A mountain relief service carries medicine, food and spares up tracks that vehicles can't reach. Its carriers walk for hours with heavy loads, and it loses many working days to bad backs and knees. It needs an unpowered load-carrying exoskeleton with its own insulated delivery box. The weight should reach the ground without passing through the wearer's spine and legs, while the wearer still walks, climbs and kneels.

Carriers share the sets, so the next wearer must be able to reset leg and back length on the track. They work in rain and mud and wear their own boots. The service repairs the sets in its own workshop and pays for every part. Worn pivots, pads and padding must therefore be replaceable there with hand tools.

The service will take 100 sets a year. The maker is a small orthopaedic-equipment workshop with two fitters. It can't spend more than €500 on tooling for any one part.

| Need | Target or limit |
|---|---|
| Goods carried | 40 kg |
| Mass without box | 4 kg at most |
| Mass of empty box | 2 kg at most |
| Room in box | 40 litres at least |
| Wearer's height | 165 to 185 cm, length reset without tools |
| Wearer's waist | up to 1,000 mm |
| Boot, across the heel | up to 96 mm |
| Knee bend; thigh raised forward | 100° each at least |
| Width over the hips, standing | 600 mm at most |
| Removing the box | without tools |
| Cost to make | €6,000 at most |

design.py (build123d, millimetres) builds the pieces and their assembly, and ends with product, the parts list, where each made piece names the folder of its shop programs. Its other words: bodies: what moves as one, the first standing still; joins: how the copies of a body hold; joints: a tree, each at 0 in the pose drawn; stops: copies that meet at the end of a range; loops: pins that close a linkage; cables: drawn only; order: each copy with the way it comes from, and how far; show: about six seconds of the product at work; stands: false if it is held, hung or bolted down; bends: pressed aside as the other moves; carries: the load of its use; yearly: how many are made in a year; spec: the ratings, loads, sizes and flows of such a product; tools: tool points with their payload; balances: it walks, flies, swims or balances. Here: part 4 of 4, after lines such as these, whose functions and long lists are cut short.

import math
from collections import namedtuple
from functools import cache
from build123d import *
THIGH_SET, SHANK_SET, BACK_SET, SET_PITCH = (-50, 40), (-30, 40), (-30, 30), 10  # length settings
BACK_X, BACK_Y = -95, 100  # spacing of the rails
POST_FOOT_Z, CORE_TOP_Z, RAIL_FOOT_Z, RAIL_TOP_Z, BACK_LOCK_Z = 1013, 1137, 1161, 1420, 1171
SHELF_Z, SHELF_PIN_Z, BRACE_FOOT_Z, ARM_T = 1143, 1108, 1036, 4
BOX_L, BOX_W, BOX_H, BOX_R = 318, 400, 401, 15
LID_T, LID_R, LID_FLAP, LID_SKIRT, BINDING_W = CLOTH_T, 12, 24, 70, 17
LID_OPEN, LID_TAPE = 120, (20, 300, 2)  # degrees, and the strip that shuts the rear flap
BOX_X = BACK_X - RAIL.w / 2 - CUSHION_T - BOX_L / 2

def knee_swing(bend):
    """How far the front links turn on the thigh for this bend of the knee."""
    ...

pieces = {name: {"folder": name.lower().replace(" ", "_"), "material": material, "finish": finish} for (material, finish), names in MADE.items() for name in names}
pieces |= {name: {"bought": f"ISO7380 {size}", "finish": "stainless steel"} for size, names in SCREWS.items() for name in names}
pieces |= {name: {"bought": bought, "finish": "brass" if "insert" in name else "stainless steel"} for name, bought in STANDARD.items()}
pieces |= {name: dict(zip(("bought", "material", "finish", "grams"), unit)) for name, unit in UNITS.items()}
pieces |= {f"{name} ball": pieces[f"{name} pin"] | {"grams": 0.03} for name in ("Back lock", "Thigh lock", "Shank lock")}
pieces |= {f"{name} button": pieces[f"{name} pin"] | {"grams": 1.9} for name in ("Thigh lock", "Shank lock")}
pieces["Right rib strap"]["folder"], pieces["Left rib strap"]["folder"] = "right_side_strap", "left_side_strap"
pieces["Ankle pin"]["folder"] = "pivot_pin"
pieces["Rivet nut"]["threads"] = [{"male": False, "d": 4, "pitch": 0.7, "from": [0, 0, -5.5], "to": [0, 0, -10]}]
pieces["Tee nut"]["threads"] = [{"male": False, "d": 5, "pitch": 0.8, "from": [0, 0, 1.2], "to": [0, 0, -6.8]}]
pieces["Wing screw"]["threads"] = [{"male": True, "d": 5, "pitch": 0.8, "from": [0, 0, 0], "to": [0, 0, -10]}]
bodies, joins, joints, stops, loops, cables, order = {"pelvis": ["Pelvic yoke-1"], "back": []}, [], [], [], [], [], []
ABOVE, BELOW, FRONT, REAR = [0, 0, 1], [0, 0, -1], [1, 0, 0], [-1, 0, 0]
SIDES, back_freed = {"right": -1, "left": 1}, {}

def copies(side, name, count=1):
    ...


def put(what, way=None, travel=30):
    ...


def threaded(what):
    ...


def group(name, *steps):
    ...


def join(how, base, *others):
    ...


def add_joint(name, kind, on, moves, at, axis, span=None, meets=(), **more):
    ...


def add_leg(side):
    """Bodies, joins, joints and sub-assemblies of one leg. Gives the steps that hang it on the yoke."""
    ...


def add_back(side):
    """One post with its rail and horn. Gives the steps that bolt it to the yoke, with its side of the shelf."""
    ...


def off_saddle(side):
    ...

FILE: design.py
def add_harness(side):
    pad, cover, strap, side_strap, rib_strap, sleeve, horn = (f"{side.title()} {name}-1" for name in (
        "shoulder pad", "shoulder cover", "shoulder strap", "side strap", "rib strap", "rail sleeve", "shoulder horn"))
    ladder, adjuster, chest, belt_strap, belt_keeper = (copies(side, name)[0] for name in ("Ladder lock", "Adjuster strap", "Chest strap", "Belt strap", "Belt keeper"))
    keepers, half = copies(side, "Strap keeper", 2), "plug" if side == "right" else "socket"
    plate_screws = copies(side, "Upper plate screw, thread lock") + copies(side, "Lower plate screw, thread lock")
    bodies["back"] += [pad, cover, strap, adjuster, side_strap, rib_strap, ladder, chest, *keepers, copies(side, "Large washer", 5)[0], *plate_screws, f"Buckle {half}-5"]
    join("glue", pad, cover)  # laminated
    join("sew", cover, strap, chest)
    join("sew", strap, horn, ladder, *keepers)  # sewn to itself round the bars of horn and ladder lock
    join("sew", adjuster, side_strap, rib_strap)  # box stitched; the ladder lock holds the adjuster strap by friction
    join("sew", sleeve, side_strap, rib_strap)  # each is sewn to itself round its bar
    join("sew", chest, f"Buckle {half}-5")
    join("sew", belt_strap, "Waist belt-1", f"Belt buckle {half}-1")  # at the buckle it is threaded through the ladder bars, and sets the girth
    join("sew", "Waist belt-1", belt_keeper)
    return [put(plate_screws, FRONT), put(group(f"{side} shoulder pad", put(pad), put(cover, [1, 0, 1])), off_saddle(side), 15), put(ladder, FRONT), threaded(strap),
            put(keepers, [1, 0, 1]), *map(threaded, (adjuster, side_strap, rib_strap, chest, belt_strap)), put(belt_keeper, FRONT)]


def add_box():
    """The box stands on two pegs. Two wing screws draw its floor down on the deck, and two ties go round the horns' bars, so it comes off without tools."""
    ends_, straps, ties, steps = ["End board-1", "End board-2"], ["Box strap-1", "Box strap-2"], [], []
    pegs, screws, nuts, tee_nuts, washers, wing_screws = ([f"{name}-1", f"{name}-2"] for name in ("Deck peg", "Box screw", "Box nut", "Tee nut", "Wing screw washer", "Wing screw"))
    join("glue", "Box shell-1", "Box cushion-1", "Box floor-1", *ends_)
    join("glue", "Floor board-1", "Box floor-1", *ends_)
    join("sew", "Box shell-1", "Box lid-1", "Lid hook tape-1")
    join("glue", "Box floor-1", *tee_nuts)
    join("rests", "Shelf deck-1", "Box shell-1")
    join("glue", "Box lid-1", "Lid board-1")
    join("sew", "Box lid-1", "Lid loop tape-1", "Lid pull-1")
    bodies["lid"] = ["Box lid-1", "Lid board-1", "Lid loop tape-1", "Lid pull-1"]
    lid_steps = [put("Box lid-1"), put("Lid loop tape-1", BELOW), put("Lid pull-1", REAR), put("Lid board-1", BELOW, 50)]
    # The lid's front flap is sewn on, and it folds along the edge of its board; the rear flap closes by hook and loop
    add_joint("box lid", "hinge", "pelvis", "lid", (BOX_X + BOX_L / 2 - LID_R, 0, SHELF_Z + BOX_H), (0, 1, 0), (0, LID_OPEN), [("Box lid-1", "Box side-1")],
              flexes="Box lid-1", holds_by=["Lid loop tape-1", "Lid hook tape-1"])
    for side, s in SIDES.items():
        panel, board, pocket, tag, handle, skirt, tie, tape = (copies(side, name)[0] for name in (
            "Box side", "Side board", "Box pocket", "Box tag", "Box handle", "Lid skirt", "Box tie", "Tie tape"))
        bottom, top = copies(side, "Edge binding", 2)
        bindings = [*copies(side, "Box binding", 2), bottom]
        join("sew", panel, *bindings, pocket, tag, handle)
        join("sew", "Box shell-1", *bindings, tie)
        join("sew", tie, tape)
        join("sew", top, "Box lid-1", skirt)
        join("glue", board, panel, "Floor board-1", *ends_)
        bodies["lid"] += [skirt, top]
        ties += [tie, tape]
        lid_steps += [put(piece, [0, s, 0]) for piece in (skirt, top)]
        steps += [put(piece, [0, s, 0]) for piece in (board, panel, *bindings, pocket, tag, handle)]
        for tab, socket, male, strap in zip(*(copies(side, name, 2) for name in ("Buckle tab", "Buckle socket", "Buckle plug")), straps):
            join("sew", tab, pocket, socket)
            join("sew", strap, male)  # threaded through the plug's ladder bars and pulled tight
            steps += [put([socket, male], [0, s, 0]), threaded(tab)]
    case = group("box", put("Box shell-1"), put("Lid hook tape-1", REAR), put("Box floor-1", ABOVE, 420), put(tee_nuts, ABOVE, 420), put("Floor board-1", ABOVE, 420),
                 put(ends_, ABOVE, 420), put("Box cushion-1", FRONT), *steps)
    return [put(pegs, ABOVE), put(screws, ABOVE), put(nuts, BELOW), {"put": [case], "path": [[0, 0, 10], [-60, 0, 0]]}, put(washers, BELOW), put(wing_screws, BELOW),
            *map(threaded, straps + ties), put(group("lid", *lid_steps), ABOVE, 90)]  # lid and ties are sewn on with the box


frame_steps = [put("Pelvic yoke-1"), *add_back("right"), *add_back("left"), put("Shelf deck-1", ABOVE)]
for side, s in SIDES.items():
    frame_steps += [put(copies(side, "Deck screw", 2), [0, s, 0]), put(copies(side, "Deck nut", 2), [0, -s, 0]), *add_leg(side)]
bodies["back"] += ["Back plate-1", "Back pad-1"]
join("glue", "Back plate-1", "Back pad-1")
join("glue", "Waist belt-1", "Hip pad-1")  # laminated
join("sew", "Waist belt-1", "Belt tape-1")
join("glue", "Lumbar plate-1", "Belt tape-1")
belt = group("belt", put("Waist belt-1"), put("Belt tape-1", REAR), put("Hip pad-1", ABOVE, 110))
frame_steps += [put([copies(side, "Large washer", 5)[0] for side in SIDES], FRONT), put("Back plate-1", FRONT), put("Back pad-1", FRONT),
                put("Lumbar plate-1", FRONT), put(copies("right", "Belt screw, thread lock", 4), FRONT), put(belt, FRONT),
                put(["Belt buckle socket-1", "Belt buckle plug-1"], FRONT), put(["Buckle socket-5", "Buckle plug-5"], FRONT), *add_harness("right"), *add_harness("left"), *add_box()]
add_joint("back height", "slide", "pelvis", "back", (BACK_X, -BACK_Y, RAIL_FOOT_Z), ABOVE, BACK_SET, [("Rivet nut-1", "Post guide-1"), ("Rail collar-1", "Post guide-1")],
          after=back_freed, holds_by=["Back lock pin-1", "Back post-1"])
joints.insert(0, joints.pop())


def pose(seconds, right=(0, 0, 0), left=(0, 0, 0), aside=(0, 0, 0)):
    """Each leg as hip flexion, bend of the knee and ankle flexion. aside: the left leg's abduction, thigh rotation and ankle roll."""
    move = dict(zip(("left hip abduction", "left thigh rotation", "left ankle roll"), aside))
    for side, (hip, bend, ankle) in zip(SIDES, (right, left)):
        move |= {f"{side} hip flexion": hip, f"{side} knee": knee_swing(bend), f"{side} ankle flexion": ankle}
    return {"move": move, "seconds": seconds}


PAYLOAD_KG = 40
# Nothing is driven, so there are no supply rails, boards or wires. The only cables are the lock pins' lanyards.
product = {
    "name": "Passive load-carrying exoskeleton",
    "yearly": 100,
    "pieces": pieces,
    "bodies": bodies,
    "joins": joins,
    "joints": joints,
    "stops": stops,
    "loops": loops,
    "bends": [[*copies(side, "Adduction buffer"), f"{side.title()} hip cross block-1"] for side in SIDES],
    "cables": cables,
    "order": order + frame_steps,
    "show": [pose(0.7, right=(35, 60, 10), left=(-6, 0, 6)), pose(0.6, right=(26, 4, 5), left=(-15, 12, -12)),  # two strides
             pose(0.7, right=(-6, 0, 6), left=(35, 60, 10)), pose(0.6, right=(-15, 12, -12), left=(26, 4, 5)),
             pose(1.2, right=(80, 100, 20)), pose(0.8),  # a high step
             pose(1, left=(20, 35, -5), aside=(16, 14, -12)), pose(0.8)],  # a step to the side
    "tools": [{"on": "Shelf deck-1", "at": [BOX_X, 0, SHELF_Z], "payload_kg": PAYLOAD_KG}],
    "carries": [{"on": ["Shelf arm-1", "Shelf arm-2", "Shelf deck-1"], "newtons": round(9.81 * PAYLOAD_KG)}],
    "balances": True,  # it walks, but its wearer keeps the balance
    "stands": False,
    "spec": {"grams": 4000 + 2000, "use": "worn, outdoor"},
}
